Hi, our ranges are tired of sending someone out in a caged cart to fetch balls. I'd like us to build a robot that crosses a driving range on its own, gathers the golf balls (42.67 mm) and brings them home while people are still hitting. Our own workshop will build about 30 a year for the ranges that lease from us. The same people repair them, so wearing parts should be ordinary stock items where possible. Aim for €15,000 each in parts and workshop time.

It should carry 1,200 balls (55 kg), pick up a strip at least 1.1 m wide, reach 5 km/h, and climb a 12 degree grass bank fully loaded. I want five hours of work per charge. It mustn't press balls into the turf. Keep it to 205 kg empty, for the tail-lift. It has to pass a 2.5 m gate and park under a dock roof with 1 m of headroom. Expect frost at -5 °C, parts at 55 °C in the sun, rain, and direct hits from balls. The electrics need IP65.

The docks exist already. Each has two sprung charging blades, 84 mm apart and 413 mm above the ground, that give 29.2 V and 30 A for 25.6 V batteries, and a rising hook that can lift a flap. There's also a drain slot for balls, 180 mm wide, across the floor. The robot must charge and empty itself there with nobody around. Total drive power is limited to 2,000 W. People do walk on the range, so it must stop for someone standing or lying in its way, and also when it reverses. Anything that closes or lowers under power should keep the gaps of ISO 13854.

---

**What the bank and the battery ask**

I allow 231 kg empty plus 55 kg of balls: 286 kg, or 2,806 N. On 12 degrees the slope takes 583 N, and a rolling resistance of a tenth of the weight takes 274 N. Two driven wheels of 250 mm radius must each give 857 / 2 x 0.25 = 107 N m.

On level grass, 281 N at 1.57 m/s is 441 W. Gearbox and motor losses and the electronics bring that to about 680 W. Five hours then need 3.4 kWh, so I take a 25.6 V, 150 Ah lithium iron phosphate battery: 3.84 kWh.

**Tow the picker, don't push it**

A picker in front would reach the balls before the tyres do. But a hinged one folds when pushed, and a rigid one drags its 1.3 m roller sideways in every turn. So a two-wheel tractor, steered by its wheel speeds, tows the picker.

A two-wheel tractor needs a third support. A castor would press in balls ahead of the picker. Instead the hitch yaws 30 degrees and rolls 20 degrees each way but is stiff in pitch, so the picker holds the tractor level. The price is a wide turn: (1.461 + 0.340 x cos 30) / sin 30 = 3.5 m radius.

**Clearing the tyres' path**

Two arms, swept 12.5 degrees forward, drag square steel bars on chains ahead of the wheels. Balls move inward along the bars. The inner bar ends 36 mm inside the tyre's inner side, so they leave between the wheels. The bars span 2.24 m, which passes the gate without a folding joint.

**Discs that hold a ball**

Thirty polypropylene discs of 384 mm stand 40.2 mm apart. A 42.67 mm ball bends each by about 1.2 mm and is pinched. It rides up behind the roller and over the top, and a comb strips it forward into the bin. The ground turns the roller, so it needs no motor. The strip is 29 x 44.2 + 4 = 1,286 mm.

Plain discs with separate spacers would double the pieces to cut and stack. At 870 a year, one mould pays: each disc carries its own drum and four sleeves that lead the tie rods and key it to the next. Only the last is a flat cut disc.

Plastic grows more than steel, so four die springs press the stack: 4 x 7 mm x 37 N/mm = 1.04 kN at 20 °C. I estimate that the stack shortens by 3.5 mm in frost and grows by 5 mm at 55 °C. That uses all of the springs' 12 mm of travel.

**A bin that empties downward**

1,200 balls fill about 81 litres. The 1,400 x 521 mm bin holds about 100 to its rim. Tipping it would mean lifting the load over the roller behind, so the front of the floor is a gate that drops its rear edge by 28 degrees. The full load asks about 540 N x 0.18 m = 97 N m, before the gate's own weight. A 1,500 N screw actuator gives at least 1,500 x 0.147 = 220 N m and locks itself.

The gate's metal stops 120 mm short of the fixed floor, an arm's gap; 100 mm would do only for a hand. A 12 mm EPDM lip fills it and bends aside. A full load, 540 N on 1.3 x 0.48 m, bends its free 115 mm by about 15 mm. The fixed floor's front edge is turned down 22 mm behind it, so no ball gets out.

At the front, metal over the sill would shut a 14 mm gap on a finger. The gate's metal therefore ends at the hinge line, and a 3 mm rubber strip, glued on, leads the balls off the sill.

**Drives that carry no wheel load**

Two 1,000 W motors use the whole power allowance. At 3,000 rpm each gives 3.18 N m. A 30:1 gearbox would yield 3.18 x 30 x 0.85 = 81 N m, too little for the bank. At 50:1 it is 135 N m, limited to the gearbox's rated 130, at 60 rpm or 5.7 km/h. The brake's 4 N m becomes 200 at the wheel, and the bank asks 73. A hard stop puts those 200 on the gearbox too, above its rated 130, so its maker must first confirm what it takes for a moment.

A wheel hung on the gearbox's own shaft would load it at 317 mm. Each stub axle therefore runs in two 6205 bearings in a bolted aluminium housing. Half the full weight, 44.5 mm outside the outer bearing, bends the 25 mm axle of 42CrMo4 with 62 N m, or 41 MPa. A sideways skid at a grip of 0.7 adds 1,403 x 0.7 x 0.25 = 246 N m, about 200 MPa in all. Even three times that, in the notches of shoulder and keyway, stays below the 750 MPa or so at which that steel yields.

**The hitch at its stop**

A roller that skids sideways with 390 N, 1.461 m behind the yaw pin, puts 570 N m on the roll spindle when the hitch is on its stop. In a 40 mm journal that is 91 MPa, and about 155 in its 3 mm fillet. S355 bears 185 for good; the pitch moment comes on top, and has to be worked out before release and then tested. The sill, runners and heel post carry the pitch moment and have 4 mm walls; the posts and beams around them have 2 mm.

**Making thirty a year**

The frames are sawn S355 tube and laser-cut plate, MAG welded. The bin's walls and fixed floor are 2 mm aluminium 5052, cut, bent and riveted. Shafts and hubs are turned.

The cost aim settles the cover: an injection tool over a metre long can't be paid for by 30 covers a year. It is vacuum formed from 7 mm ASA, drawn to about 4.2 mm, with 4 degrees of draft. Rubber bushes at its screws let it grow. The satellite receiver sits under the crown, not on a mast that balls would hit.

Wheels, gearboxes, motors, bearings, battery, actuator and sensors are bought.

**Seeing people, and stopping**

One laser scanner looks through the nose. Its beam passes over a lying person, so a second sweeps 153 mm above the grass from a steel cage. Two sonars and a contact edge cover the rear. Reversing is held to 0.15 m/s, from which the robot should stop in 13 mm, within the edge's 15 mm of overtravel. A two-channel safety controller feeds two stop rails, and the loss of either removes torque and closes both brakes.

**Leads, assembly and service**

Battery leads run over the deck to the motor drivers. One slack, plugged 7 mm cable crosses the hitch to a junction box above the load.

The frames are welded and painted first. Deck, axles, wheels, motors and arms follow, then battery and electrics. The picker is built aside, coupled by one M20 nut on its spindle, and plugged in. The cover goes on last and lifts off after six screws, its plug and the nose lamp's lead. Uncoupled, the tractor is nose-heavy and needs trestles.

**Check against the brief**

The changes asked for below aren't in the model that follows yet, and hold up its release.

- Cost of €15,000: not costed, which must be done before release. The formed cover, the single disc mould, the sawn tube and the unpowered roller serve it.
- Stock wearing parts: met for tyres, bearings, seals and chains; discs, comb fingers, ground bars, the scanner's skid, charging contacts, seal sleeves and the gate's rubber lip are our own.
- 1,200 balls: met on level ground, about 81 of 100 litres; spilling on a bank is to be tested.
- Gathering balls and coming home on its own: to be tested; the steering software isn't part of this model and has to be worked out.
- Strip of 1.1 m: met, 1.29 m.
- 5 km/h: met, 5.7.
- 12 degree bank: met on torque, 130 N m against 107; grip on wet grass to be tested.
- Five hours: about 5.6 by estimate, to be tested.
- Balls not pressed in: to be tested.
- 205 kg: missed. The pieces add up to about 231 kg, of which the battery is 30. The two welded frames, about 52 kg by their sizes, can't lose half of that. Can the buyer lift the picker separately, about 75 kg by its parts, leaving 231 - 75 = 156 kg for the tractor with its nose on a wheeled stand? If not, 26 kg and whatever the changes below add must come off the whole robot.
- 2.5 m gate: met, 2.24 m.
- 1 m headroom: met, 874 mm.
- -5 to 55 °C: to be tested; the springs have no travel left at the hot end, so longer ones must replace them; with only about 6 mm free between the tie rods' ends and the roller's cheek, their room has to be worked out. Lithium iron phosphate cells normally mustn't be charged below 0 °C, so the battery is a type with a built-in heater, which the dock feeds before it charges. In frost a charge therefore takes longer. Many such batteries also refuse a charge above about 45 °C, so this one's upper limit has to be checked.
- IP65: met by the boxes, plugs and units as bought. The cover only sheds rain and is open below, so the main fuse block and the contactors are themselves rated, IP66 and IP67. They are to be tested with the rubber boots on their terminals.
- Ball hits: to be tested.
- Charging: contacts match at 84 and 413 mm; 150 Ah at 30 A takes five hours. The flap over them hangs 8 degrees ajar for the dock's hook; its opening is to be tested.
- Emptying: the open throat is about 156 mm; flow into the 180 mm slot to be tested, as is driving the wheels and ground bars across it.
- 2,000 W: met as rated output, two motors of 1,000 W; they draw about 2.4 kW from the battery for it, and more for seconds at peak torque. Does the buyer's limit cover that as well? If so, the motor drivers' current limits must come down.
- Stopping for people: missed in reverse for someone lying down, otherwise to be tested. The rear contact edge is 374 mm up and passes over a lying person, so in reverse only the sonars can find one. A second contact edge must run low behind the roller to meet one; its height and clearance over rough turf have to be worked out.
- ISO 13854: met for a hand and an arm where the gate closes on the fixed floor, with 120 mm between the metal edges; along the sill only rubber closes. Missed at the front corners of the gate's two side lips, which close to 22 mm from the front wall, where a finger needs 25: the corners must be cut off by 25 mm. Missed at the actuator: as the gate shuts, the space between its housing and the gate's lugs shrinks to 17 - 11 = 6 mm. A sleeve on the rod's end, sliding over the housing, must cover the rod at every stroke; its fixing has to be worked out. Missed beneath the gate: open, its metal is 19 mm above the ground. It moves slowly and a sounder warns first, but the dock should keep hands and feet out. Contact strips thin enough for the 19 mm beneath must stop the gate and raise it again. Their thickness, fixing and leads have to be worked out, and whether stray balls trip them is to be tested.
- The 3.5 m turning radius is the other weak spot, in tight corners. Do the ranges and the ways into the docks leave room for it? The buyer has yet to tell us.

design.py (build123d, millimetres) builds the pieces and their assembly, and ends with product, the parts list, where each made piece names the folder of its shop programs. Its other words: bodies: what moves as one, the first standing still; joins: how the copies of a body hold; joints: a tree, each at 0 in the pose drawn; stops: copies that meet at the end of a range; loops: pins that close a linkage; couples: gears, screws, belts and cables; rolls: how it runs on the floor; cables: drawn only; order: each copy with the way it comes from, and how far; show: about six seconds of the product at work; along: threaded on before the wire is fixed; carries: the load of its use; yearly: how many are made in a year; spec: the ratings, loads, sizes and flows of such a product; drives: what moves each axis; tools: tool points with their payload; unit: two parts of one bought reducer or screw. Part 1 of 5:

FILE: design.py
"""Autonomous golf ball collector: a two-wheel tractor under one cover, two sweeper arms, and a towed disc picker.

x runs rearward, y to the robot's right, z up from the grass. The picker's sizes are measured from the hitch's yaw pin.
"""
import functools
import math

from build123d import *


# ---- Fasteners: ISO sizes by thread
CLEAR = {3: 3.4, 4: 4.5, 5: 5.5, 6: 6.6, 8: 9, 10: 11, 12: 13.5, 16: 17, 20: 21}
PITCH = {3: 0.5, 4: 0.7, 5: 0.8, 6: 1, 8: 1.25, 10: 1.5, 12: 1.75, 16: 2, 20: 2.5}
FLATS = {3: 5.5, 5: 8, 6: 10, 8: 13, 12: 18, 16: 24, 20: 30}
HEX_HEAD = {8: 5.3, 12: 7.5}
CAP_HEAD = {6: 10, 8: 13, 10: 16}
BUTTON_HEAD = {3: 5.7, 4: 7.6, 5: 9.5, 6: 10.5, 8: 14}
SUNK_HEAD, SINK = {6: 13.44}, {6: 14.2}  # a countersunk head, and the countersink that takes it below the face
LOCK_NUT = {3: (2.4, 4), 5: (4.7, 6.2), 6: (5.2, 7), 8: (6.8, 9.2), 12: (10.8, 14.4), 16: (14.8, 19.6), 20: (18, 24)}  # height of the hexagon, and in all
WASHER = {5: (5.3, 18, 1.5), 8: (8.4, 16, 1.6), 12: (13, 24, 2.5)}
RIVET_D, RIVET_HOLE = 4, 4.2
NUT_HOLE, NUT_SINK, NUT_THREAD = 9, 10, (4.7, 11.2)  # rivet nut M6, set flush: its hole and its countersink, both masked for the coat, and the depths between which it is threaded
LONG_NUT_THREAD = (7.2, 13.7)  # the same nut for a thick wall
CENTRE_D, CENTRE_DEEP = 4.6, 4  # a 60 degree centre for the tailstock
CLINCH_HOLE = 6.4  # for a self-clinching nut M5

# ---- Cover: vacuum formed; the sizes are those of its outside
COVER_SHEET, COVER_WALL = 7, 4.2  # the sheet, and the mean wall that it is drawn to
COVER_FOOT = 320  # its lower edge above the grass
COVER_NOSE, COVER_TAIL, COVER_SIDE = -680, 452, 343  # at the foot
NOSE_HALF, CHEEK_END = 258, -541  # the flat of the nose, and where its chamfers meet the sides
COVER_DRAFT = 4
COVER_CORNER, COVER_EDGE = 28, 12  # radii of the upright corners and of the shoulder
# x, crown edge (y, z), crown foot (y, z), ledge edge (y, z), height of the shoulder at y = ROOF_SIDE
ROOF = [(-690, 95, 555, 190, 552, 235, 549, 540), (-660, 95, 628, 188, 620, 235, 615, 596), (-638, 97, 683, 186, 655, 235, 646, 613),
        (-616, 100, 737, 184, 678, 235, 663, 624), (-598, 103, 773, 185, 690, 235, 670, 630), (-575, 105, 788, 190, 698, 237, 676, 637),
        (-520, 105, 800, 200, 710, 240, 690, 652), (-420, 97, 822, 210, 728, 244, 712, 677), (-320, 88, 841, 213, 744, 246, 729, 698),
        (-210, 82, 857, 208, 759, 240, 746, 715), (-100, 78, 867, 197, 773, 230, 763, 729), (0, 76, 871, 182, 785, 218, 778, 739),
        (110, 76, 872, 163, 795, 210, 791, 747), (230, 80, 867, 144, 803, 208, 799, 753), (380, 88, 854, 127, 807, 208, 802, 758),
        (470, 92, 843, 122, 807, 208, 802, 759)]
ROOF_SIDE, ROOF_REACH, ROOF_CAMBER, ROOF_ROUND = 320, 380, 2, 22
BULGE = [(-280, 100), (-247, 578), (0, 618), (190, 622), (281, 100)]  # outline (x, z) of the raised side panel; its top is an arc
BULGE_HIGH, BULGE_SLOPE, BULGE_CORNER = 46, 42, 35
ARCH = [(-312, COVER_FOOT), (-266, 362), (240, 362), (286, COVER_FOOT)]  # the lower edge rises over the axle
SLOT_WIDE, SLOT_HIGH, SLOT_UP, OPENING_R = 302, 38, 236, 5  # scanner slot; UP: along the nose from the foot
PORT_WIDE, PORT_HIGH, PORT_UP = 238, 110, 101  # charging port behind the flap
SKIRT_SCREWS, TAIL_SCREWS, SKIRT_UP, SKIRT_HOLE = (-478, -425), (-150, 150), 26, 14  # those in the tail
SKIRT_SLEEVE, SKIRT_FLANGE = (5.3, 9, 5.5), 18  # each screw tightens on a steel sleeve in a rubber bush, which gives the 1.4 mm that the plastic grows at each end
COVER_REST, TAIL_REST = (-645, 277), (450, 248)  # the skirt stands on four rubber feet, two on the rails and two on tabs of the deck
STOP_UP, STOP_HOLE, STOP_AT, START_AT = 370, 22.3, (-255, 330), -180  # 22 mm buttons at the rear top corners: a stop in the tail and one in the right flank, and the start
STOP_CLAMP = (-255, 230)  # holds their lead
WINDOW_T, WINDOW_LAP, WINDOW_APRON, LAMP_AT = 5, 16, 49, (97, 9)  # the apron reaches down to the hinges' screws
FLAP_T, FLAP_WIDE, FLAP_LONG, FLAP_UP, FLAP_AJAR, FLAP_LIP_FROM = 2, 252, 138, 162.5, 8, 62
FLAP_HINGE_AT, FLAP_HINGE = 101, (40, 48, 1.1, 4.6, 16, 12)  # hinge: long, wide, leaf, knuckle, holes from the pin and along it

# ---- Chassis
FRAME_TOP, FRAME_HALF, FRAME_FRONT, RAIL_END = 310, 293, -685, -170
TUBE, TUBE_WALL, TUBE_R = 50, 2, 4
FRAME_Z = FRAME_TOP - TUBE / 2
CROSS_X, REAR_TUBE_X = (-495, -195), 175
AXLE_X, AXLE_Z = -40, 250
SIDE_T, SIDE_FROM, SIDE_LOW, SIDE_BOSS = 8, -280, 232, (90, 40, 162)  # the boss under the axle: half widths and its lower edge
TIE, TIE_Z = (40, 20, 2), 176  # tube that ties the two bosses
STUB_X, STUB_HALF = -441, 483  # mitred cross tube under the rails
PAD, PAD_HOLES = (100, 40, 10), 32  # tapped pads for arms and guards
INNER_PAD_Y, SCANNER_PAD = 125, (180, 40, 10)  # a second pad for each arm, under the cross tube, and one for the low scanner and its cage
# A ball enters the cage's slot by 4 mm and stays 12 mm or more from the scanner's head; the skid bears the tractor's nose
CAGE_T, CAGE_HALF, CAGE_FRONT, CAGE_BACK, CAGE_DEEP = 4, 52, 38, 60, 78  # inside, from the scanner's foot
SCAN_PLANE, CAGE_SLOT, CAGE_SLOT_BACK, CAGE_EAR, CAGE_BOLTS = 47, 24, 26, 30, 152  # the slot leaves 115 degrees free to each side
SKID_LAND, SKID_FRONT, SKID_NOSE, SKID_RISE, SKID_NOTCH, SKID_DRAIN = 6, 30, 25, 45, 20, 20
SHELF, SHELF_X, SHELF_Z, SHELF_BOLTS, SHELF_BOLT_Y = (120, 57, 5), -352, 300, (-372, -307), 335
BRACKET_T, BRACKET_FROM, BRACKET_STEP, BRACKET_LEG = 3, -495, -408, 50
DECK_T, DECK_FRONT, DECK_HALF, DECK_NOTCH, DECK_LEG = 3, -645, 280, (-112, 75, 190), (400, 50)
DECK_TAB = (464, 216)  # its end and its inner edge
DECK_Z = FRAME_TOP + DECK_T
DECK_SCREW_Y = 100

# ---- Wheels and drives; heights are distances from the robot's middle
TRACK_HALF = 568
TYRE = [(243, 0), (241, 55), (232, 88), (214, 114), (190, 129), (165, 133), (135, 123), (119, 109)]  # carcass (radius, half width)
TYRE_WALL, TREAD_PITCHES, TREAD_ROW, TREAD_BLOCK = 8, 36, 29, 17.5
TYRE_RIB = (141, 125, 2.5)  # the ring on each sidewall that guards the rim: radius, half width, and the radius of its section
RIM_R, RIM_LIP, RIM_HALF, RIM_T, RIM_WELL = 101, 118, 104, 3, 88
WHEEL_FACE, WHEEL_PCD, WHEEL_PILOT = 590, 101.6, 60  # four bolts on a 4 inch circle
AXLE_D, AXLE_SLIP, AXLE_BODY, AXLE_THREAD = 25, 24.96, 31, 16
BEARING_D, BEARING_W, BEARING_RING = 52, 15, 33.6  # ball bearing 6205
GEARBOX_Y, GEARBOX_HALF, HOLLOW_HALF, GEARBOX_SPIGOT, GEARBOX_PCD = 250.5, 42.5, 46, 70, 85  # size 50 hollow-shaft gearbox
GEARBOX_OFFSET, GEARBOX_TOP, RATIO = 50, 80, 50
MOTOR_SQUARE, MOTOR_BOLTS, MOTOR_FLANGE, MOTOR_D, MOTOR_SPIGOT, MOTOR_SHAFT = 110, 92, 12, 100, 80, 14
MOTOR_TOP, BRAKE_TOP, ENCODER_TOP = 150, 195, 225
BRAKE_D, RELEASE_Z, RELEASE_LONG, RELEASE_SWING = 90, 180, 140, 45  # the brake's hand release hangs down to the arch, where a hand reaches it
LEVER_WIDE, LEVER_SWITCH, LEVER_SWITCH_AT, LEVER_SWITCH_GAP = 16, (36, 13, 20), 90, 3  # a switch on the motor reads a magnet in the lever, and opens within 10 degrees, before the cam lifts
SLEEVE_D, SLEEVE_L = 35, 16
INNER_BEARING, OUTER_BEARING = 312.5, 516
HOUSING_FROM, HOUSING_FACE, HOUSING_TO = 297, FRAME_HALF + SIDE_T, 545
HOUSING_D, HOUSING_FLANGE, HOUSING_BORE = 66, (110, 12), 44
CLIP_GROOVE, SEAL_W, SEAL_AT = (55, 2.15), 7, 537  # DIN 472 circlip 52; lip seal 35 x 52 x 7
HUB_FROM, HUB_TO, HUB_D, HUB_FLANGE = OUTER_BEARING + BEARING_W + SLEEVE_L, 598, 50, (128, 12)
AXLE_FROM, AXLE_TO = 206, 627
AXLE_CLIP = (23.9, 1.3, 1.2)  # DIN 471 circlip 25: its groove, and its thickness
KEY, KEY_SEAT, KEYWAY_TO, KEYS_AT = (8, 7, 40), 4, 15.8, (250, 571)  # DIN 6885 key 8 x 7
HUB_WASHER = (48, 6)

# ---- Sweepers; along the arm from its root, and back from its front edge
ARM_ROOT, ARM_SWEEP, ARM_TOP, ARM_FROM, ARM_TO = (-540, -250), 12.5, 240, 80, 835
ARM_WIDE, ARM_HIGH, ARM_WALL, ARM_HOLE_PITCH = 40, 30, 3, 150
ROOT_T, ROOT_FROM, ROOT_TO, ROOT_BACK, ROOT_PAD = 10, -42, 434, 94, (8, 35)
STRAP_T, STRAP_WIDE, STRAP_BOLTS, STRAP_LINE, STRAP_END = 5, 50, (124, 363), 68, 22
GUARD_ROOT, GUARD_T, GUARD_WIDE, GUARD_DEEP, GUARD_FROM, GUARD_TO, GUARD_PAD, GUARD_HOLES = (-358, -316), 5, 54, 50, -100, 365, (-50, 32), (55, 299)
GUARD_LEG_HOLE = 342
STAPLE_D, STAPLE_SPAN, STAPLE_HIGH, STAPLE_R = 6, 28, 21, 9
CHAIN_D, CHAIN_PITCH, CHAIN_WIDE, CHAIN_LINKS = 4, 32, 16, 7  # DIN 5685-C 4 x 32
BAR, BAR_WALL, BAR_R = 25, 2, 3
# each bar: from, to, its two staples, the line and the height of the face that they hang from
OUTER_BAR = (330, 855, (385, 800), 10, ARM_TOP - ARM_WALL)
INNER_BAR = (110, 400, (175, 335), 54, ARM_TOP - STRAP_T)

# ---- Hitch: yaw and roll; pitch is rigid, so that the picker steadies the tractor
HITCH_X, HITCH_YAW, YAW_LIMIT, ROLL_LIMIT, ROLL_Z = 300, -5, 30, 20, 182
BLOCK_HALF, BLOCK_WIDE, BLOCK_TOP, BLOCK_BELOW = 70, 70, 55, 66
BUSH_BORE, BUSH_D, BUSH_L, BUSH_FLANGE, BUSH_T = 40, 44, 30, 52, 2
PIN_D, PIN_THREAD, PIN_END, END_PLAY, THRUST_WASHER = 39.94, 20, 34, 0.3, (52, 6)
# On a yaw stop the spindle takes 570 N m: 91 MPa, and 155 in its fillet, against the 185 that S355 bears for good.
PIN_FILLET, RING_D, RING_T = 3, 56, 4  # a chamfered ring bridges each fillet and gives the bush a flat face
KING_FLANGE, KING_SPIGOT, KING_SCREWS, KING_TAP = (100, 10), (30, 6), (64, 44), 18
HEAD_D, HEAD_L, HITCH_PLATE_T = 55, 122, 6
HEAD_Z = ROLL_Z + BLOCK_TOP + KING_FLANGE[1] + RING_T + BUSH_T
BUFFER_D, BUFFER_L, BUFFER_BACK = 50, 75, 60  # the yaw stops: polyurethane sleeves on posts that pass through both hitch plates
POST_D, POST_TAP, END_WASHER, LOCK_WASHER = 30, 20, (38, 6), (8.7, 13.5, 2.5)
STOP_PIN, STOP_PIN_R, STOP_PIN_IN = (20, 55), 50, 33  # the roll stop, below the drawbar and clear of its weld
SPINDLE_COLLAR, SPINDLE_TAIL, FACE_PLATE = 7, (42, 16), (96, 75, 40, 10)  # face plate: wide, below and above the roll axis, thick
DRAWBAR, DRAWBAR_WALL, DRAWBAR_R = 60, 3, 4.5
DRAWBAR_FROM = BLOCK_HALF + BUSH_T + RING_T + SPINDLE_COLLAR + FACE_PLATE[3]
MARKER, YAW_BRACKET, YAW_SENSOR_SCREWS = (8, 12, 6), (128, 114, 24, 76, 3), 44  # magnet screw on the kingpin: thread, shank, head; the bracket over it: span, high, foot, wide, thick

# ---- Picker frame
BEAM = 30  # its square tube
SILL_WALL, SILL_R = 4, 6  # sill, runners and heel post carry the load between hitch and roller, and are of heavy-walled tube
LADDER_X, LADDER_TOP, LADDER_HALF, POSTS_AT, LOW_RAIL_Z = 705, 212, 650, (-635, -235, 235, 635), 103
BIN_FRONT, BIN_BACK, BIN_HALF, BIN_FOOT, BIN_RIM, BIN_TOP, BIN_T = LADDER_X + BEAM, 1256, 700, 108, 316, 412, 2
SILL_Z, RUNNER_Y, COMB_TOP = BIN_FOOT - BEAM / 2, 680, 339
LADDER_Z = LADDER_TOP - BEAM / 2
GUSSET_T, GUSSET_HALF, GUSSET_TIP, GUSSET_KNEE = 3, 295, 430, 675
GUSSET_RIVETS = [(718, -275), (718, 275), (470, 0), (600, 0)]
HITCH_CLIP = (540, 100)  # holds the picker's cable under the gusset
CHEEK_T, REAR_GUARD = 6, (1654, 374)
CHEEK_OUTLINE = [(1286, 170), (1286, 333), (1570, 326), (1636, 392), (1672, 392), (1672, 358), (1590, 292), (1500, 292), (1500, 255), (1530, 215), (1530, 168), (1392, 168), (1392, 215), (1408, 252)]
CHEEK_WINDOW = [(1306, 298), (1306, 218), (1424, 298)]
# Behind the rear guard lie a contact edge and, set back from it, a sonar at each end; their leads run inside the tube
EDGE_LONG, EDGE_DEEP, EDGE_RAIL, EDGE_RIVETS, EDGE_LEAD = 1200, 36, (19, 9, 2), (-560, -280, 0, 280, 560), 585  # the rail: wide, deep, wall
SONAR, SONAR_Y, SONAR_SCREWS, SONAR_TOE_IN, LEAD_BUSH = (24, 19, 22), 646, 50, 15, 8
CHEEK_BUSH, CHEEK_BUSH_AT, REAR_SPLITTER_AT = (9.5, 12.7, 15), (1651, 374), (1470, 310)  # the bush: bore, hole, head

# ---- Roller and comb
ROLLER_X, DISC_D, DISC_T, DISC_GAP, DISCS = 1461, 384, 4, 40.2, 30
DISC_PITCH = DISC_T + DISC_GAP
# A 42.67 ball bends each disc 1.2 mm beyond its drum and is pinched with 12 N: wet, that holds 3.7 times its weight and fling.
DRUM_D, DRUM_WALL, GRIP_GROOVES, GROOVE = 230, 2.2, (158, 168, 178), (2, 0.4)
STACK_HALF = ((DISCS - 1) * DISC_PITCH + DISC_T) / 2
END_PLATE, COLLAR, TIE_ROD_PCD, TIE_ROD_L = (330, 2), (45, 16), 200, 1340
ROD_SLEEVE, SPIGOT, SPIGOT_SEAT = 14.4, (11.9, 2.4), (12.2, 2.7)  # a sleeve round each tie rod ends in a spigot that clocks the next disc
ROD_SPRING = (8.4, 16, 25)  # 32 long when free; four press the stack with 1 kN, and follow it from 3.5 mm shorter in frost to 5 mm longer in the sun
ROLLER_AXLE_D, ROLLER_AXLE_L, UNIT_BOLTS, UNIT_FOOT = 25, 1466, 99, 14  # flange bearing UCFL205
ROLLER_LEAD_IN = 1.5
FINGER_T, FINGER_WIDE, FINGER_LIP, FINGER_FLAT, FINGER_RAMP, FINGER_DIP, FINGER_HOLE = 5, 22, 10, 130, 105, 14, 11
FINGER_R = 1.5 * FINGER_T  # inside its bends: this thick sheet would crack in tighter ones
FINGER_HOOK, FINGER_BORE = 110, 6.4  # the lip is bent past square, so that its end bears on the comb bar; with the close hole, the tip strays 4 mm at most, of 9
BACK_STOP_T, BACK_STOP_LEG, BACK_STOP_BEND, BACK_STOP_WEB, BACK_STOP_REACH = 3, (-11, 12), 57, 8, 82  # the leg: below and above its screws
BAR_SLEEVE, BAR_SLEEVE_HOLE = (5.3, 8, BEAM - TUBE_WALL), 8.2  # keeps each of its screws from crushing the comb bar
BACK_STOP_SCREWS = [k * DISC_PITCH for k in (-13.5, -4.5, 4.5, 13.5)]
COMB_PLATE, COMB_PLATE_X, COMB_PLATE_Y = (135, 56, 3), 1258, 656  # 11 mm from the end plates: heat and moulding lengthen the stack by 6.4 at most

# ---- Bin and gate
RIM_WIDE, TOP_WIDE = 16, 24
CORNER, CORNER_FROM, CORNER_TO, CORNER_RIVETS = 40, 112, 308, (124, 210, 296)
SEAM_WIDE, SEAM_T = 11, 1.5  # sealant over the two front corners
BEAM_RIVETS = (-520, -200, 200, 520)  # into the front beam
CLIP_LOW, CLIP_HIGH = 290, 373
CLIP_LOOP = (12, 5.5)  # the cable's middle, above the rivet and off the wall
CLIPS_AT = [(y, CLIP_LOW) for y in (-480, -405, -330, 450, 600)] + [(y, CLIP_HIGH) for y in (150, 200)]  # those on the right
HOOD_LONG, HOOD_WIDE, HOOD_LIP, HOODS_AT, HOOD_RIVETS = 180, 210, 14, (-595, 105), (15, 70)
SENSOR_AT, SENSOR_SCREWS = (140, -78), 24
# The gate hangs on the sill and drops its rear edge. Open, it leaves a throat of 156 mm, 3.7 balls, and its metal stays 19 mm above level ground
GATE_T, GATE_HALF, GATE_FROM, GATE_TO, GATE_LIP, GATE_SLOPE, GATE_PIN_Z = 3, 659, 0, 255, 36, 13, 112  # its side lips never leave the liners
# Its metal stops an arm's gap short of the floor (ISO 13854), and a rubber lip of 80 Shore A fills that: a hand 50 mm thick bends it with about 60 N, a full load by 15 mm, of the 22 that the floor's edge covers
ARM_GAP, SOFT_LIP_T, SOFT_LIP_PLAY, LIP_STRIP, LIP_SCREWS, LIP_SCREW_PITCH = 120, 12, 5, 24, 11, 125
SILL_STRIP = (-22, 14, 3, 1300)  # rubber over the sill, where metal would close on a finger: from, to, thick, wide
LIP_SLEEVE = (5.3, 10, 12)  # each screw tightens on a sleeve, so that the rubber is not crushed
GATE_HINGES_AT, GATE_HINGE = (-600, -200, 200, 600), (60, 60, 2, 7, 19, 20)
GATE_RIB, LUG_X, LUG_HIGH, FORK_GAP, FORK_T = (40, 40, 2, 1280), 205, 22, 21, 4
FLOOR_STEP, FLOOR_LIP, FLOOR_FOOT = 1, 22, 82  # the fixed floor behind the gate lies a step higher
FLOOR_RIVETS, FOOT_RIVETS = (-600, -300, 0, 300, 600), (1155, 1215)  # into the rear wall and the runners
LINER_FROM, LINER_TO, LINER_KNEE, LINER_SLOPE, LINER_CLIPS, LINER_CLIP_UP = 769, 1251, 245, 45, (-170, 0, 170), 20  # a liner roofs each runner and walls in the gate
MAST, MAST_FROM, MAST_TO, MAST_SCREWS, MAST_PIN_X, MAST_DEEP = (44, 5), 122, 334, (140, LADDER_Z), 800, 32
MAST_RIVET = 290
ACTUATOR_SHUT, ACTUATOR_STROKE, ACTUATOR_PIN, ACTUATOR_LEAD = 205, 80, 6.4, (-34, 33, 29)
SPLITTER_AT, SPLITTER_SCREWS, BIN_GLAND, RISER_CLIP = (311, 386), 70, (267, 160), 260  # the junction box stands above the load

# ---- Electrics
BATTERY, BATTERY_X, TERMINAL = (268, 520, 220), sum(CROSS_X) / 2, (70, 215)
TRAY_T, TRAY_LIP, HOLD_T, HOLD_WIDE, HOLD_Y = 2, 25, 3, 40, 150
HOLD_PAD, HOLD_GAP, HOLD_PAD_X = (40, 40), 7, 106  # cellular rubber, 10 thick when free: squeezed by 30%
HOLD_HIGH = BATTERY[2] + HOLD_GAP
BRIDGE_WIDE, BRIDGE_HALF, BRIDGE_HIGH, ANTENNA_SCREWS, ANTENNA_Y = 120, 110, 30, 100, 55
BATTERY_PORT = (100, 45)
BOX, BOX_X, BOX_WALL, BOX_FEET, BOX_BOSS, MOUNT_HIGH = (160, 260, 70), -40, 4, (184, 236), 12, 15
GLAND_PITCH, GLANDS, GLAND_Z = 26, 8, 46  # a row at the rear and one at the front
BOARD, BOARD_CORNER, BOARD_PLUG_X = (110, 214, 1.6), 3, 30
BOARD_HOLES = [(x, y) for x in (-48, 48) for y in (-100, -33, 33, 100)]
DRIVER_AT, DRIVER_HOLES, UNIT_EAR = (205, 195), (136, 84), 4
CONTACTORS_AT, CONTACTOR_HOLES, ISOLATOR_AT, ISOLATOR_HOLES = [(385, 135), (-575, 190)], 76, (340, 225), 76
FUSES_AT, FUSE_HOLES, FUSE_PITCH = [(412, 225), (412, 55), (-545, 110)], 50, 30  # for the controller, the precharge lead and the dock's lead
CHOPPER_AT, CHOPPER, CHOPPER_HOLES = (385, -160), (80, 160, 50), 180
SAFETY_AT, SAFETY, SAFETY_HOLES = (-570, -175), (90, 100, 45), (60, 116)
DIODE_AT, DIODE, DIODE_HOLES, SOUNDER_AT, STUD_PITCH = (-541, 0), (44, 70, 25), 86, (390, -20), 28
SOCKETS_AT, SOCKET_HOLE = [(300, 150), (300, -150), (-140, -165)], 16.2  # for the picker, the buttons in the cover and the low scanner
TOWER_T, TOWER_X, TOWER_HIGH, TOWER_WIDE, TOWER_SHELF, TOWER_FOOT = 3, -628, 188, 210, (100, 62), (50, 80)
SCANNER_SCREWS, PAD_Z, CONTACT_BLOCK, BLOCK_SCREWS = 72, 100, (196, 76, 10), 172
CONTACT, CONTACT_Y, CONTACT_SCREWS = (56, 64, 6), 42, 44
LEAD_AT, LEAD_HOLE = 18, 22  # a lead is bolted straight to each contact, through a hole in the block


def sin(degrees):
    return math.sin(math.radians(degrees))


def cos(degrees):
    return math.cos(math.radians(degrees))


def tan(degrees):
    return math.tan(math.radians(degrees))


UP = (Align.CENTER, Align.CENTER, Align.MIN)
DOWN = (Align.CENTER, Align.CENTER, Align.MAX)
LEG = (Align.CENTER, Align.MIN)
OVER = Rot(180, 0, 0)


def frame(origin, x, z):
    return Plane(origin, x_dir=x, z_dir=z).location


def pair(left, same="y", thick=0):
    """A place on the left and its mirror image on the right, for a piece that is the same both ways along its x or y, or along z through its thickness."""
    plane, across = Plane(left), lambda v: Vector(v.X, -v.Y, v.Z)
    origin, x, z = across(plane.origin), across(plane.x_dir), across(plane.z_dir)
    return [left, frame(origin + z * thick, x, -z) if same == "z" else frame(origin, -x if same == "x" else x, z)]


def pairs(lefts, same="y", thick=0):
    """All the left places, then all the right ones."""
    return [pair(left, same, thick)[side] for side in (0, 1) for left in lefts]


def grid(long, wide):
    return sorted({(x * long / 2, y * wide / 2) for x in (-1, 1) for y in (-1, 1)})


def ring(d, count=4, first=45):
    return [(d / 2 * cos(first + k * 360 / count), d / 2 * sin(first + k * 360 / count)) for k in range(count)]


def both_sides(half):
    """A closed outline from its half on the +y side."""
    return [(x, -y) for x, y in half] + [(x, y) for x, y in half[::-1]]


def bend(base, at, heading, wide, thick, angle=90, r=None):
    """Adds a bend (inside radius r, or else the thickness) to the edge of the sheet on base, and gives the plane of the leg beyond it, y leading outward."""
    r = r or thick
    edge, pivot = base.location * Pos(*at) * Rot(0, 0, heading - 90), Pos(0, 0, thick + r if angle > 0 else -r)
    cut = Plane.XZ * Pos(0, thick / 2) * Face.make_rect(wide, thick)
    add(edge * Solid.revolve(cut, abs(angle), Axis(pivot.position, (math.copysign(1, angle), 0, 0))))
    return Plane(edge * pivot * Rot(angle, 0, 0) * pivot.inverse())


def leg(plane, wide, long, thick, holes=(), d=0):
    """Adds a plain leg with its holes beyond a bend."""
    with BuildSketch(plane) as flat:
        Rectangle(wide, long, align=LEG)
        if holes:
            with Locations(*holes):
                Circle(d / 2, mode=Mode.SUBTRACT)
    extrude(flat.sketch, amount=thick)


def bore(places, d, deep):
    """Holes that go down from these places."""
    with Locations(*places):
        Cylinder(d / 2, deep, align=DOWN, mode=Mode.SUBTRACT)


def nut_holes(places, wall=TUBE_WALL):
    """Countersunk holes for rivet nuts in a tube's wall."""
    with Locations(*places):
        add(turned([(0, 0), (NUT_SINK, 0), (NUT_HOLE, (NUT_HOLE - NUT_SINK) / 2), (NUT_HOLE, -wall), (0, -wall)]), mode=Mode.SUBTRACT)


def tap_drill(d):
    return round(d - PITCH[d] + 0.01, 1)


def blind_thread(places, d, deep):
    """Tapped holes, drilled three pitches deeper."""
    bore(places, d, deep)
    bore(places, tap_drill(d), deep + 3 * PITCH[d])


def turned(profile):
    """A round body about z from its outline of (diameter, z)."""
    with BuildPart() as body:
        with BuildSketch(Plane.XZ):
            Polygon(*[(d / 2, z) for d, z in profile], align=None)
        revolve(axis=Axis.Z)
    return body.part


def flat_ring(bore_d, d, thick):
    return turned([(bore_d, 0), (d, 0), (d, thick), (bore_d, thick)])


def sawn_tube(wide, high, wall, long, mitres=(0, 0), bevels=(0, 0), r=TUBE_R):
    """A hollow section along x about its middle; a mitre slants an end along y, a bevel along z."""
    with BuildPart() as tube:
        with BuildSketch(Plane.YZ):
            RectangleRounded(wide, high, r)
            RectangleRounded(wide - 2 * wall, high - 2 * wall, r - wall, mode=Mode.SUBTRACT)
        extrude(amount=long / 2 + wide + high, both=True)
        for end, mitre, bevel in zip((-1, 1), mitres, bevels):
            split(bisect_by=Plane((end * long / 2, 0, 0), z_dir=(-end, end * tan(mitre), end * tan(bevel))))
    return tube.part


def sawn_angle(wide, high, wall, long):
    """An angle along x about its middle, the heel on the axis, the legs along +y and +z."""
    with BuildPart() as angle:
        with BuildSketch(Plane.YZ):
            Polygon((0, 0), (wide, 0), (wide, wall), (wall, wall), (wall, high), (0, high), align=None)
        extrude(amount=long / 2, both=True)
    return angle.part


def plate(long, wide, thick, r, holes=(), d=0):
    """A flat plate about its middle, with rounded corners and holes of one size."""
    with BuildPart() as body:
        with BuildSketch():
            RectangleRounded(long, wide, r)
            if holes:
                with Locations(*holes):
                    Circle(d / 2, mode=Mode.SUBTRACT)
        extrude(amount=thick)
    return body.part


# ======== Cover ========
NOSE = frame((COVER_NOSE, 0, COVER_FOOT), (0, -1, 0), (-cos(COVER_DRAFT), 0, sin(COVER_DRAFT)))  # the outer faces: y leads up from the foot, z outward
TAIL = frame((COVER_TAIL, 0, COVER_FOOT), (0, 1, 0), (cos(COVER_DRAFT), 0, sin(COVER_DRAFT)))
FLANK = frame((0, -COVER_SIDE, COVER_FOOT), (1, 0, 0), (0, -cos(COVER_DRAFT), sin(COVER_DRAFT)))
SKIRT_SEATS = pairs([FLANK * Pos(x, SKIRT_UP) for x in SKIRT_SCREWS]) + [TAIL * Pos(y, SKIRT_UP) for y in TAIL_SCREWS]
STOPS = [TAIL * Pos(STOP_AT[0], STOP_UP), pair(FLANK * Pos(STOP_AT[1], STOP_UP))[1]]
START = TAIL * Pos(START_AT, STOP_UP)
FLAP_SHUT = NOSE * Pos(0, FLAP_UP) * Rot(0, 0, -90)  # x leads down from the hinge line
FLAP_PIN = Pos(0, 0, FLAP_HINGE[3] / 2)
FLAP = FLAP_SHUT * FLAP_PIN * Rot(0, -FLAP_AJAR, 0) * FLAP_PIN.inverse()
FLAP_HOLES = [side * FLAP_HINGE_AT + k * FLAP_HINGE[5] for side in (-1, 1) for k in (-1, 1)]


def steady(rows, count):
    """Rows at even steps along the crown, on curves that never overshoot the given ones."""
    steps = [math.hypot(b[0] - a[0], 1.5 * (b[2] - a[2])) for a, b in zip(rows, rows[1:])]
    rates = [[(v - u) / h for u, v in zip(a, b)] for a, b, h in zip(rows, rows[1:], steps)]
    slopes = [rates[0], *([2 * p * q / (p + q) if p * q > 0 else 0 for p, q in zip(a, b)] for a, b in zip(rates, rates[1:])), rates[-1]]
    out = []
    for i in range(count):
        s, k = i * sum(steps) / (count - 1), 0
        while k < len(steps) - 1 and s > steps[k]:
            s, k = s - steps[k], k + 1
        t, h = s / steps[k], steps[k]
        out.append([(1 + 2 * t) * (1 - t) ** 2 * a + t * (1 - t) ** 2 * h * p + t * t * (3 - 2 * t) * b + t * t * (t - 1) * h * q for a, b, p, q in zip(rows[k], rows[k + 1], slopes[k], slopes[k + 1])])
    return out


def roof_sections(wall, count=48, finer=8):
    """Outlines across the roof, wall below its skin: flats between the creases, each crease eased over ROOF_ROUND."""
    skin, sunk, sections = [], [], []
    for x, yc, zc, yf, zf, yl, zl, zs in steady(ROOF, finer * (count - 1) + 1):
        half = [(yc, zc), (yf, zf), (yl, zl), (ROOF_REACH, zl + (zs - zl) * (ROOF_REACH - yl) / (ROOF_SIDE - yl))]
        skin.append([Vector(x, -y, z) for y, z in half[::-1]] + [Vector(x, 0, zc + ROOF_CAMBER)] + [Vector(x, y, z) for y, z in half])
    for before, row, after in zip([skin[0], *skin], skin, [*skin[1:], skin[-1]]):
        flats = [(b - a).normalized() for a, b in zip(row, row[1:])]
        sunk.append([p - (p1 - p0).cross(left + right).normalized() * wall / math.sqrt((left + right).length / 2)
                     for p, p0, p1, left, right in zip(row, before, after, [flats[0], *flats], [*flats, flats[-1]])])
    for row in skin[::finer]:
        x, line = row[0].X, []
        for crease in zip(*sunk):
            k = next((k for k in range(1, len(crease)) if crease[k].X >= x), len(crease) - 1)
            line.append(crease[k - 1] + (crease[k] - crease[k - 1]) * (x - crease[k - 1].X) / (crease[k].X - crease[k - 1].X))
        edges, last = [], line[0]
        for k, b in enumerate(line[1:-1], 1):
            ways = [((line[j] - b).normalized(), min(ROOF_ROUND, (row[j] - row[k]).length / 3)) for j in (k - 1, k + 1)]
            start, end = (b + way * max(reach / 4, reach + (row[k] - b).dot(way)) for way, reach in ways)
            edges += [Edge.make_line(last, start), Edge.make_bezier(start, b, end)]
            last = end
        foot = [last, line[-1], Vector(last.X, line[-1].Y, 0), Vector(last.X, line[0].Y, 0), line[0]]
        sections.append(Wire(edges + [Edge.make_line(a, b) for a, b in zip(foot, foot[1:])]))
    return sections


@functools.cache
def cover_body(wall, foot=COVER_FOOT):
    """The solid inside the cover's skin, wall below it, down to foot."""
    below = 60
    with BuildPart() as bulge:
        with BuildSketch(Plane(FLANK * Pos(0, -COVER_FOOT / cos(COVER_DRAFT), BULGE_HIGH - wall))) as panel:
            with BuildLine():
                Polyline(BULGE[3], BULGE[4], BULGE[0], BULGE[1])
                ThreePointArc(*BULGE[1:4])
            make_face()
            fillet(panel.vertices().sort_by(Axis.Y)[-2:], BULGE_CORNER)
            if wall:
                offset(amount=-wall * tan((90 - BULGE_SLOPE) / 2))
        extrude(amount=-BULGE_HIGH - 10, taper=-BULGE_SLOPE)
        fillet(bulge.faces().sort_by(Axis.Y)[0].edges().filter_by(lambda e: e.bounding_box().max.Z > foot), 2 * COVER_EDGE - wall)
    with BuildPart() as body:
        with BuildSketch(Plane.XY.offset(COVER_FOOT - below)):
            Polygon(*both_sides([(COVER_NOSE, NOSE_HALF), (CHEEK_END, COVER_SIDE), (COVER_TAIL, COVER_SIDE)]), align=None)
            offset(amount=below * tan(COVER_DRAFT) - wall / cos(COVER_DRAFT), kind=Kind.INTERSECTION)
        extrude(amount=700, taper=COVER_DRAFT)
        fillet(body.edges().filter_by(lambda e: e.bounding_box().size.Z > 1), COVER_CORNER - wall)
        add(Solid.make_loft(roof_sections(wall)), mode=Mode.INTERSECT)
        skirt = body.faces().filter_by(lambda f: f.bounding_box().min.Z < COVER_FOOT)
        fillet(skirt.edges().filter_by(lambda e: e.bounding_box().min.Z > COVER_FOOT), COVER_EDGE - wall)
        add([bulge.part, bulge.part.mirror(Plane.XZ)])
        split(bisect_by=Plane.XY.offset(foot))
        flanks = body.faces().filter_by(GeomType.PLANE).filter_by(lambda f: f.bounding_box().size.X > 900 and abs(f.normal_at().Y) > 0.9)
        roots = flanks.edges().filter_by(lambda e: -400 < (box := e.bounding_box()).min.X and box.max.X < 350 and foot + 1 < box.max.Z < 680)
        fillet(roots, COVER_EDGE + wall)
    return body.part


COVER_HALF = round(COVER_SIDE + BULGE_HIGH / cos(COVER_DRAFT) - (ARCH[1][1] - COVER_FOOT) * tan(COVER_DRAFT), 1)
ARCH_FACES = pair(Pos(0, -COVER_HALF, ARCH[1][1]) * Rot(90, 0, 0), "x")
NOSE_OPENINGS = [(NOSE * Pos(0, up) * Rot(COVER_DRAFT, 0, 0), wide, high) for up, wide, high in ((SLOT_UP, SLOT_WIDE, SLOT_HIGH), (PORT_UP, PORT_WIDE, PORT_HIGH))]


def arch_outline(face):
    """The arch as seen from one side, its slopes run on into the air."""
    forward, top = Plane(face).x_dir.X, ARCH[1][1]
    ends = [(2 * low[0] - high[0], 2 * low[1] - high[1]) for low, high in (ARCH[:2], ARCH[:1:-1])]
    with BuildSketch(mode=Mode.PRIVATE) as arch:
        Polygon(*[(forward * x, z - top) for x, z in (ends[0], *ARCH[1:3], ends[1])][::-round(forward)], align=None)
        fillet(arch.vertices().group_by(Axis.Y)[-1], 4 * OPENING_R)
    return arch.sketch


def make_cover():
    with BuildPart() as cover:
        add(cover_body(0))
        add(cover_body(COVER_WALL, COVER_FOOT - 10), mode=Mode.SUBTRACT)
        for face in ARCH_FACES:
            with BuildSketch(Plane(face)):
                add(arch_outline(face))
            extrude(amount=2 * BULGE_HIGH, both=True, mode=Mode.SUBTRACT)
        for face, wide, high in NOSE_OPENINGS:
            with BuildSketch(Plane(face)):
                RectangleRounded(wide, high, OPENING_R)
            extrude(amount=5 * COVER_WALL, both=True, mode=Mode.SUBTRACT)
        bore([FLAP_SHUT * Pos(-FLAP_HINGE[4], y, 1) for y in FLAP_HOLES], CLEAR[3], 2 * COVER_WALL)
        bore([seat * Pos(0, 0, 1) for seat in SKIRT_SEATS], SKIRT_HOLE, 2 * COVER_WALL)
        bore([seat * Pos(0, 0, 1) for seat in (*STOPS, START)], STOP_HOLE, 2 * COVER_WALL)
    return cover.part


WINDOW_SCREWS = [(y, FLAP_UP + FLAP_HINGE[4] - SLOT_UP) for y in FLAP_HOLES]
LAMP_HOLE = 8.2


def make_window():
    """Black polycarbonate that passes infrared and bears a ball's hit; drawn about the slot's middle."""
    with BuildPart() as window:
        with Locations((0, (WINDOW_LAP - WINDOW_APRON) / 2)):
            add(plate(SLOT_WIDE + 2 * WINDOW_LAP, SLOT_HIGH + WINDOW_LAP + WINDOW_APRON, WINDOW_T, 6))
        bore([(*LAMP_AT, WINDOW_T)], LAMP_HOLE, WINDOW_T)
        bore([(x, y, WINDOW_T) for x, y in WINDOW_SCREWS], CLEAR[3], WINDOW_T)
    return window.part


def make_flap():
    """Its wedge-shaped lips rest on the nose and hold it ajar, so that a finger or the dock's rising hook gets under it."""
    wide, knuckle = FLAP_WIDE - 4 * FLAP_T, FLAP_HINGE[3]
    lip_end = FLAP_LONG - 6
    depth = lambda x: (knuckle / 2 + x * sin(FLAP_AJAR)) / cos(FLAP_AJAR) - knuckle / 2 + FLAP_HINGE[2] - FLAP_T
    with BuildPart() as flap:
        with BuildSketch() as face:
            with Locations((knuckle, 0)):
                Rectangle(FLAP_LONG - knuckle, wide, align=(Align.MIN, Align.CENTER))
            fillet(face.vertices(), 3)
            with Locations(*[(FLAP_HINGE[4], y) for y in FLAP_HOLES]):
                Circle(CLEAR[3] / 2, mode=Mode.SUBTRACT)
        extrude(amount=FLAP_T)
        for side in (-1, 1):
            long = lip_end - FLAP_LIP_FROM
            lip = bend(Plane.XY, (FLAP_LIP_FROM + long / 2, side * wide / 2), side * 90, long, FLAP_T, -90)
            with BuildSketch(lip):
                Polygon((-side * long / 2, 0), (side * long / 2, 0), (side * long / 2, depth(lip_end)), (-side * long / 2, depth(FLAP_LIP_FROM)), align=None)
            extrude(amount=FLAP_T, dir=lip.z_dir)
    return flap.part


def skirt_leg(at_foot, thick, base_z):
    """How far out a sheet that lies at base_z starts its bend, so that its leg lies against the inside of the cover."""
    return at_foot - (COVER_WALL + 2 * thick) / cos(COVER_DRAFT) - (base_z + 2 * thick - COVER_FOOT) * tan(COVER_DRAFT)


BRACKET_Z = SHELF_Z + SHELF[2]


def make_left_cover_bracket():
    edge, inner, end = -skirt_leg(COVER_SIDE, BRACKET_T, BRACKET_Z), -FRAME_HALF - 6, SHELF_X + SHELF[0] / 2
    outer, long = -FRAME_HALF - SHELF[1], BRACKET_STEP - 6 - BRACKET_FROM
    with BuildPart() as bracket:
        with BuildSketch():
            Polygon((BRACKET_FROM, edge), (BRACKET_STEP, edge), (BRACKET_STEP, outer), (end, outer), (end, inner), (BRACKET_FROM, inner), align=None)
            with Locations(*[(x, -SHELF_BOLT_Y) for x in SHELF_BOLTS]):
                Circle(CLEAR[8] / 2, mode=Mode.SUBTRACT)
        extrude(amount=BRACKET_T)
        upright = bend(Plane.XY, (BRACKET_FROM + long / 2, edge), -90, long, BRACKET_T, 90 + COVER_DRAFT)
        seats = [upright.to_local_coords(seat.position - Vector(0, 0, BRACKET_Z)) for seat in SKIRT_SEATS[:2]]
        leg(upright, long, BRACKET_LEG, BRACKET_T, [(p.X, p.Y) for p in seats], CLINCH_HOLE)
    return bracket.part


def make_right_cover_bracket():
    with BuildPart() as bracket:
        add(mirror(make_left_cover_bracket(), Plane.XZ, mode=Mode.PRIVATE))
    return bracket.part


# ======== Chassis ========
RAIL_Y = FRAME_HALF - TUBE / 2
RAIL_LONG = RAIL_END - FRAME_FRONT - TUBE / 2
CROSS_LONG = 2 * (FRAME_HALF - TUBE)
SIDE_TO = REAR_TUBE_X + TUBE / 2
BUFFER_REACH = BLOCK_WIDE / 2 + BUFFER_D / 2
BUFFERS = [(BUFFER_REACH * sin(YAW_LIMIT) - BUFFER_BACK * cos(YAW_LIMIT), side * (BUFFER_BACK * sin(YAW_LIMIT) + BUFFER_REACH * cos(YAW_LIMIT))) for side in (-1, 1)]


def make_bumper():
    return sawn_tube(TUBE, TUBE, TUBE_WALL, 2 * RAIL_Y, mitres=(-45, 45))


def make_rail():
    return sawn_tube(TUBE, TUBE, TUBE_WALL, RAIL_LONG, mitres=(45, 0))


def make_cross_tube():
    with BuildPart() as tube:
        add(sawn_tube(TUBE, TUBE, TUBE_WALL, CROSS_LONG))
        nut_holes([(y, 0, TUBE / 2) for y in (-HOLD_Y, 0, HOLD_Y)])
    return tube.part


def make_rear_tube():
    with BuildPart() as tube:
        add(sawn_tube(TUBE, TUBE, TUBE_WALL, 2 * FRAME_HALF))
        nut_holes([(y, 0, TUBE / 2) for y in (-DECK_SCREW_Y, DECK_SCREW_Y)])
    return tube.part


def make_axle_tie():
    return sawn_tube(*TIE, 2 * FRAME_HALF, r=BAR_R)


def make_stub_tube():
    return sawn_tube(TUBE, TUBE, TUBE_WALL, 2 * STUB_HALF, bevels=(45, -45))


def make_side_plate():
    """Drawn about the axle."""
    front, back, top, low, (upper, lower, foot) = SIDE_FROM - AXLE_X, SIDE_TO - AXLE_X, FRAME_TOP - AXLE_Z, SIDE_LOW - AXLE_Z, SIDE_BOSS
    with BuildPart() as side:
        with BuildSketch() as outline:
            Polygon((front, low), (-upper, low), (-lower, foot - AXLE_Z), (lower, foot - AXLE_Z), (upper, low), (back, low), (back, top), (front, top), align=None)
            fillet(outline.vertices().filter_by(lambda v: v.Y < top), 12)
            Circle(GEARBOX_SPIGOT / 2, mode=Mode.SUBTRACT)
            with Locations(*ring(GEARBOX_PCD)):
                Circle(CLEAR[8] / 2, mode=Mode.SUBTRACT)
        extrude(amount=SIDE_T)
    return side.part


def make_arm_pad():
    return plate(*PAD, 5, grid(2 * PAD_HOLES, 0), 8)


def make_scanner_pad():
    with BuildPart() as pad:
        add(plate(*SCANNER_PAD, 5, grid(SCANNER_SCREWS, 0), 5))
        bore([(x, y, SCANNER_PAD[2]) for x, y in grid(CAGE_BOLTS, 0)], 8, SCANNER_PAD[2])
    return pad.part


def make_scanner_cage():
    """A brow above the beam, and two slotted sides with ears; drawn on its front face, y up from the pad."""
    high, wide, long = CAGE_DEEP - 2 * CAGE_T - 2, 2 * (CAGE_HALF - CAGE_T), CAGE_FRONT + CAGE_BACK - CAGE_T
    middle, ear_at, ear = high / 2 - CAGE_DEEP, CAGE_FRONT - CAGE_T, SCANNER_PAD[1]
    with BuildPart() as cage:
        with Locations((0, middle)):
            Box(wide, high, CAGE_T, align=UP)
        for side in (-1, 1):
            wall = bend(Plane.XY, (side * wide / 2, middle), 90 - side * 90, high, CAGE_T)
            with BuildSketch(wall) as outline:
                Rectangle(high, long, align=LEG)
                fillet(outline.vertices().group_by(Axis.Y)[-1], 1.5 * CAGE_T)
                with Locations((-side * high / 2, ear_at)):
                    Rectangle(4, ear)
            extrude(amount=CAGE_T)
            leg(bend(wall, (-side * (high / 2 + 2), ear_at), 90 + side * 90, ear, CAGE_T, -90), ear, CAGE_EAR, CAGE_T, [(0, CAGE_BOLTS / 2 - CAGE_HALF - 2 * CAGE_T)], CLEAR[8])
        with BuildSketch(Plane.YZ):
            with Locations((-SCAN_PLANE, 0)):
                RectangleRounded(CAGE_SLOT, 2 * (CAGE_T + CAGE_FRONT + CAGE_SLOT_BACK), CAGE_T)
                Rectangle(CAGE_DEEP, 2 * (CAGE_T + CAGE_FRONT - SKID_FRONT), align=(Align.MAX, Align.CENTER))
        extrude(amount=CAGE_HALF + CAGE_T, both=True, mode=Mode.SUBTRACT)
    return cage.part


def make_scanner_skid():
    """Closes the cage below and behind, and its nose rises to the slot; the scanner's lead leaves by the notch."""
    wide, nose, heel, high = 2 * (CAGE_HALF + CAGE_T + SKID_LAND), -SKID_FRONT, CAGE_BACK - CAGE_T, CAGE_DEEP - 2 * CAGE_T
    with BuildPart() as skid:
        with Locations((nose, 0)):
            Box(heel - nose, wide, CAGE_T, align=(Align.MIN, Align.CENTER, Align.MIN))
        bore([(x, y, CAGE_T) for x, y in grid(0, SCANNER_SCREWS)], SKID_DRAIN, CAGE_T)
        leg(bend(Plane.XY, (nose, 0), 180, wide, CAGE_T, SKID_RISE), wide, SKID_NOSE, CAGE_T)
        with BuildSketch(bend(Plane.XY, (heel, 0), 0, wide, CAGE_T)):
            Rectangle(wide, high, align=LEG)
            with Locations((0, high)):
                SlotOverall(2.4 * SKID_NOTCH, SKID_NOTCH, rotation=90, mode=Mode.SUBTRACT)
        extrude(amount=CAGE_T)
    return skid.part


def make_shelf():
    return plate(*SHELF, 3, [(x - SHELF_X, FRAME_HALF + SHELF[1] / 2 - SHELF_BOLT_Y) for x in SHELF_BOLTS], CLEAR[8])


def make_hitch_plate():
    """Drawn about the yaw pin."""
    with BuildPart() as hitch:
        with BuildSketch() as outline:
            Polygon(*both_sides([(SIDE_TO - HITCH_X, 125), (0, 112), (50, 35)]), align=None)
            fillet(outline.vertices().filter_by(lambda v: v.X > -1), 20)
            Circle(HEAD_D / 2 + 0.15, mode=Mode.SUBTRACT)
            with Locations(*BUFFERS):
                Circle(POST_D / 2 + 0.15, mode=Mode.SUBTRACT)
        extrude(amount=HITCH_PLATE_T)
    return hitch.part


STOP_POST_LONG = TUBE + BUFFER_L


def make_stop_post():
    """Takes the 10 kN with which the roller, skidding sideways, can press the hitch block against it."""
    with BuildPart() as post:
        Cylinder(POST_D / 2, STOP_POST_LONG)
        blind_thread([turn * Pos(0, 0, STOP_POST_LONG / 2) for turn in (Rot(), OVER)], 8, POST_TAP)
    return post.part


HEAD_OUTSIDE = [(HEAD_D - 2, 0), (HEAD_D, 1), (HEAD_D, HEAD_L - 1), (HEAD_D - 2, HEAD_L)]
HEAD_INSIDE = [(BUSH_D + 2, 0), (BUSH_D, 1), (BUSH_D, HEAD_L - 1), (BUSH_D + 2, HEAD_L)]


def make_head_tube():
    return turned(HEAD_OUTSIDE + HEAD_INSIDE[::-1])


TOWER = frame((TOWER_X, 0, DECK_Z), (0, 1, 0), (1, 0, 0))
SCANNER = Pos(TOWER_X + 2 * TOWER_T + TOWER_SHELF[1] / 2, 0, DECK_Z + TOWER_HIGH)
TOWER_SCREWS = [(TOWER_X + 2 * TOWER_T + TOWER_FOOT[0] / 2, y) for y in (-TOWER_FOOT[1], TOWER_FOOT[1])]
DRIVERS_AT = [(DRIVER_AT[0], side * DRIVER_AT[1]) for side in (-1, 1)]
UNIT_SCREWS = ([(x + u, y + v) for x, y in DRIVERS_AT for u, v in grid(*DRIVER_HOLES)] + [(x + u, y) for x, y in CONTACTORS_AT for u, _ in grid(CONTACTOR_HOLES, 0)]
               + [(ISOLATOR_AT[0] + u, ISOLATOR_AT[1]) for u, _ in grid(ISOLATOR_HOLES, 0)] + [(x, y + v) for x, y in FUSES_AT for _, v in grid(0, FUSE_HOLES)]
               + [(x + u, y + v) for (x, y), holes in ((CHOPPER_AT, (0, CHOPPER_HOLES)), (DIODE_AT, (0, DIODE_HOLES)), (SAFETY_AT, SAFETY_HOLES)) for u, v in grid(*holes)])
MOUNTS = [(BOX_X + x, y) for x, y in grid(*BOX_FEET)]
DECK_NUTS = UNIT_SCREWS + TOWER_SCREWS + MOUNTS
TRAY_SCREWS = [(x, 0) for x in CROSS_X]
HOLD_SCREWS = [(x, y) for x in CROSS_X for y in (-HOLD_Y, HOLD_Y)]
DECK_SCREWS = [(REAR_TUBE_X, y) for y in (-DECK_SCREW_Y, DECK_SCREW_Y)]

def make_deck():
    tail, (notch_from, notch_to, notch_y) = skirt_leg(COVER_TAIL, DECK_T, FRAME_TOP), DECK_NOTCH
    with BuildPart() as deck:
        with BuildSketch() as outline:
            Polygon(*both_sides([(DECK_FRONT, DECK_HALF - 45), (DECK_FRONT + 55, DECK_HALF), (notch_from, DECK_HALF), (notch_from, notch_y), (notch_to, notch_y), (notch_to, DECK_HALF),
                                 (DECK_TAB[0], DECK_HALF), DECK_TAB, (tail, DECK_TAB[1])]), align=None)
            fillet(outline.vertices(), 10)
            for places, d in ((DECK_NUTS, CLINCH_HOLE), (TRAY_SCREWS + HOLD_SCREWS + DECK_SCREWS, CLEAR[6]), ([(HITCH_X + x, y) for x, y in BUFFERS], CLEAR[8]),
                              ([(HITCH_X, 0)], HEAD_D + 15), ([ISOLATOR_AT], 40), (SOCKETS_AT, SOCKET_HOLE), ([SOUNDER_AT], STOP_HOLE)):
                with Locations(*places):
                    Circle(d / 2, mode=Mode.SUBTRACT)
        extrude(amount=DECK_T)
        upright = bend(Plane.XY, (tail, 0), 0, DECK_LEG[0], DECK_T, 90 + COVER_DRAFT)
        seats = [upright.to_local_coords(seat.position - Vector(0, 0, FRAME_TOP)) for seat in SKIRT_SEATS[4:]]
        leg(upright, *DECK_LEG, DECK_T, [(p.X, p.Y) for p in seats], CLINCH_HOLE)
    return deck.part


# ======== Wheel drives: round pieces are drawn along z at their distance from the robot's middle ========
SEAT_END = INNER_BEARING + BEARING_W + 1  # the outer bearing alone locates the axle: the inner one floats, and the axle slides in the gearbox
CLIP_AT = OUTER_BEARING + BEARING_W
FLANGE_TO = HOUSING_FACE + HOUSING_FLANGE[1]
HOUSING_OUTSIDE = [(GEARBOX_SPIGOT - 1.05, HOUSING_FROM), (GEARBOX_SPIGOT - 0.05, HOUSING_FROM + 0.5), (GEARBOX_SPIGOT - 0.05, HOUSING_FACE), (HOUSING_FLANGE[0], HOUSING_FACE),
                   (HOUSING_FLANGE[0], FLANGE_TO), (HOUSING_D + 4, FLANGE_TO), (HOUSING_D, FLANGE_TO + 2), (HOUSING_D, HOUSING_TO - 1), (HOUSING_D - 2, HOUSING_TO)]
HOUSING_INSIDE = [(BEARING_D + 2, HOUSING_FROM), (BEARING_D, HOUSING_FROM + 1), (BEARING_D, SEAT_END), (HOUSING_BORE, SEAT_END),
                  (HOUSING_BORE, OUTER_BEARING), (BEARING_D, OUTER_BEARING), (BEARING_D, HOUSING_TO - 1), (BEARING_D + 2, HOUSING_TO)]


def make_axle_housing():
    with BuildPart() as housing:
        add(turned(HOUSING_OUTSIDE + HOUSING_INSIDE[::-1]))
        with Locations((0, 0, CLIP_AT)):
            Cylinder(CLIP_GROOVE[0] / 2, CLIP_GROOVE[1], align=UP, mode=Mode.SUBTRACT)
        bore([(x, y, FLANGE_TO) for x, y in ring(GEARBOX_PCD)], CLEAR[8], HOUSING_FLANGE[1])
    return housing.part


def threaded_end(d, shoulder, end):
    """A thread from a shoulder to a chamfered end; its relief is turned as a groove."""
    return [(d, shoulder), (d, end - PITCH[d] * 0.75), (d - PITCH[d] * 1.5, end)]


def relief(d, shoulder):
    """Diameter, start and width of the groove in which a thread runs out."""
    return d - 1.6 * PITCH[d], shoulder, 4


def groove(d, z, wide):
    add(Pos(0, 0, z) * flat_ring(d, 2 * d, wide), mode=Mode.SUBTRACT)


AXLE_SHOULDER = HUB_TO - 2
AXLE_OUTLINE = [(AXLE_SLIP - 2, AXLE_FROM), (AXLE_SLIP, AXLE_FROM + 1), (AXLE_SLIP, INNER_BEARING - 5), (AXLE_D, INNER_BEARING - 4), (AXLE_D, INNER_BEARING + BEARING_W),
                (AXLE_BODY, INNER_BEARING + BEARING_W), (AXLE_BODY, OUTER_BEARING), (AXLE_D, OUTER_BEARING), (AXLE_D, CLIP_AT + 1), (AXLE_SLIP, CLIP_AT + 2),
                (AXLE_SLIP, AXLE_SHOULDER - 1), (AXLE_SLIP - 2, AXLE_SHOULDER), *threaded_end(AXLE_THREAD, AXLE_SHOULDER, AXLE_TO)]
AXLE_GROOVE = (AXLE_CLIP[0], INNER_BEARING - AXLE_CLIP[1], AXLE_CLIP[1])
KEY_FLOOR = AXLE_D / 2 - KEY_SEAT


def make_stub_axle():
    with BuildPart() as axle:
        add(turned([(0, AXLE_FROM + CENTRE_DEEP), (CENTRE_D, AXLE_FROM), *AXLE_OUTLINE, (CENTRE_D, AXLE_TO), (0, AXLE_TO - CENTRE_DEEP)]))
        groove(*relief(AXLE_THREAD, AXLE_SHOULDER))
        groove(*AXLE_GROOVE)
        with BuildSketch(Plane.YZ.offset(KEY_FLOOR)):
            with Locations(*[(0, z) for z in KEYS_AT]):
                SlotOverall(KEY[2], KEY[0], rotation=90)
        extrude(amount=KEY[1], mode=Mode.SUBTRACT)
    return axle.part


SLEEVE_OUTSIDE = [(SLEEVE_D - 3, 0), (SLEEVE_D, 2.5), (SLEEVE_D, SLEEVE_L - 2.5), (SLEEVE_D - 3, SLEEVE_L)]
SLEEVE_BORE = AXLE_D + 0.05
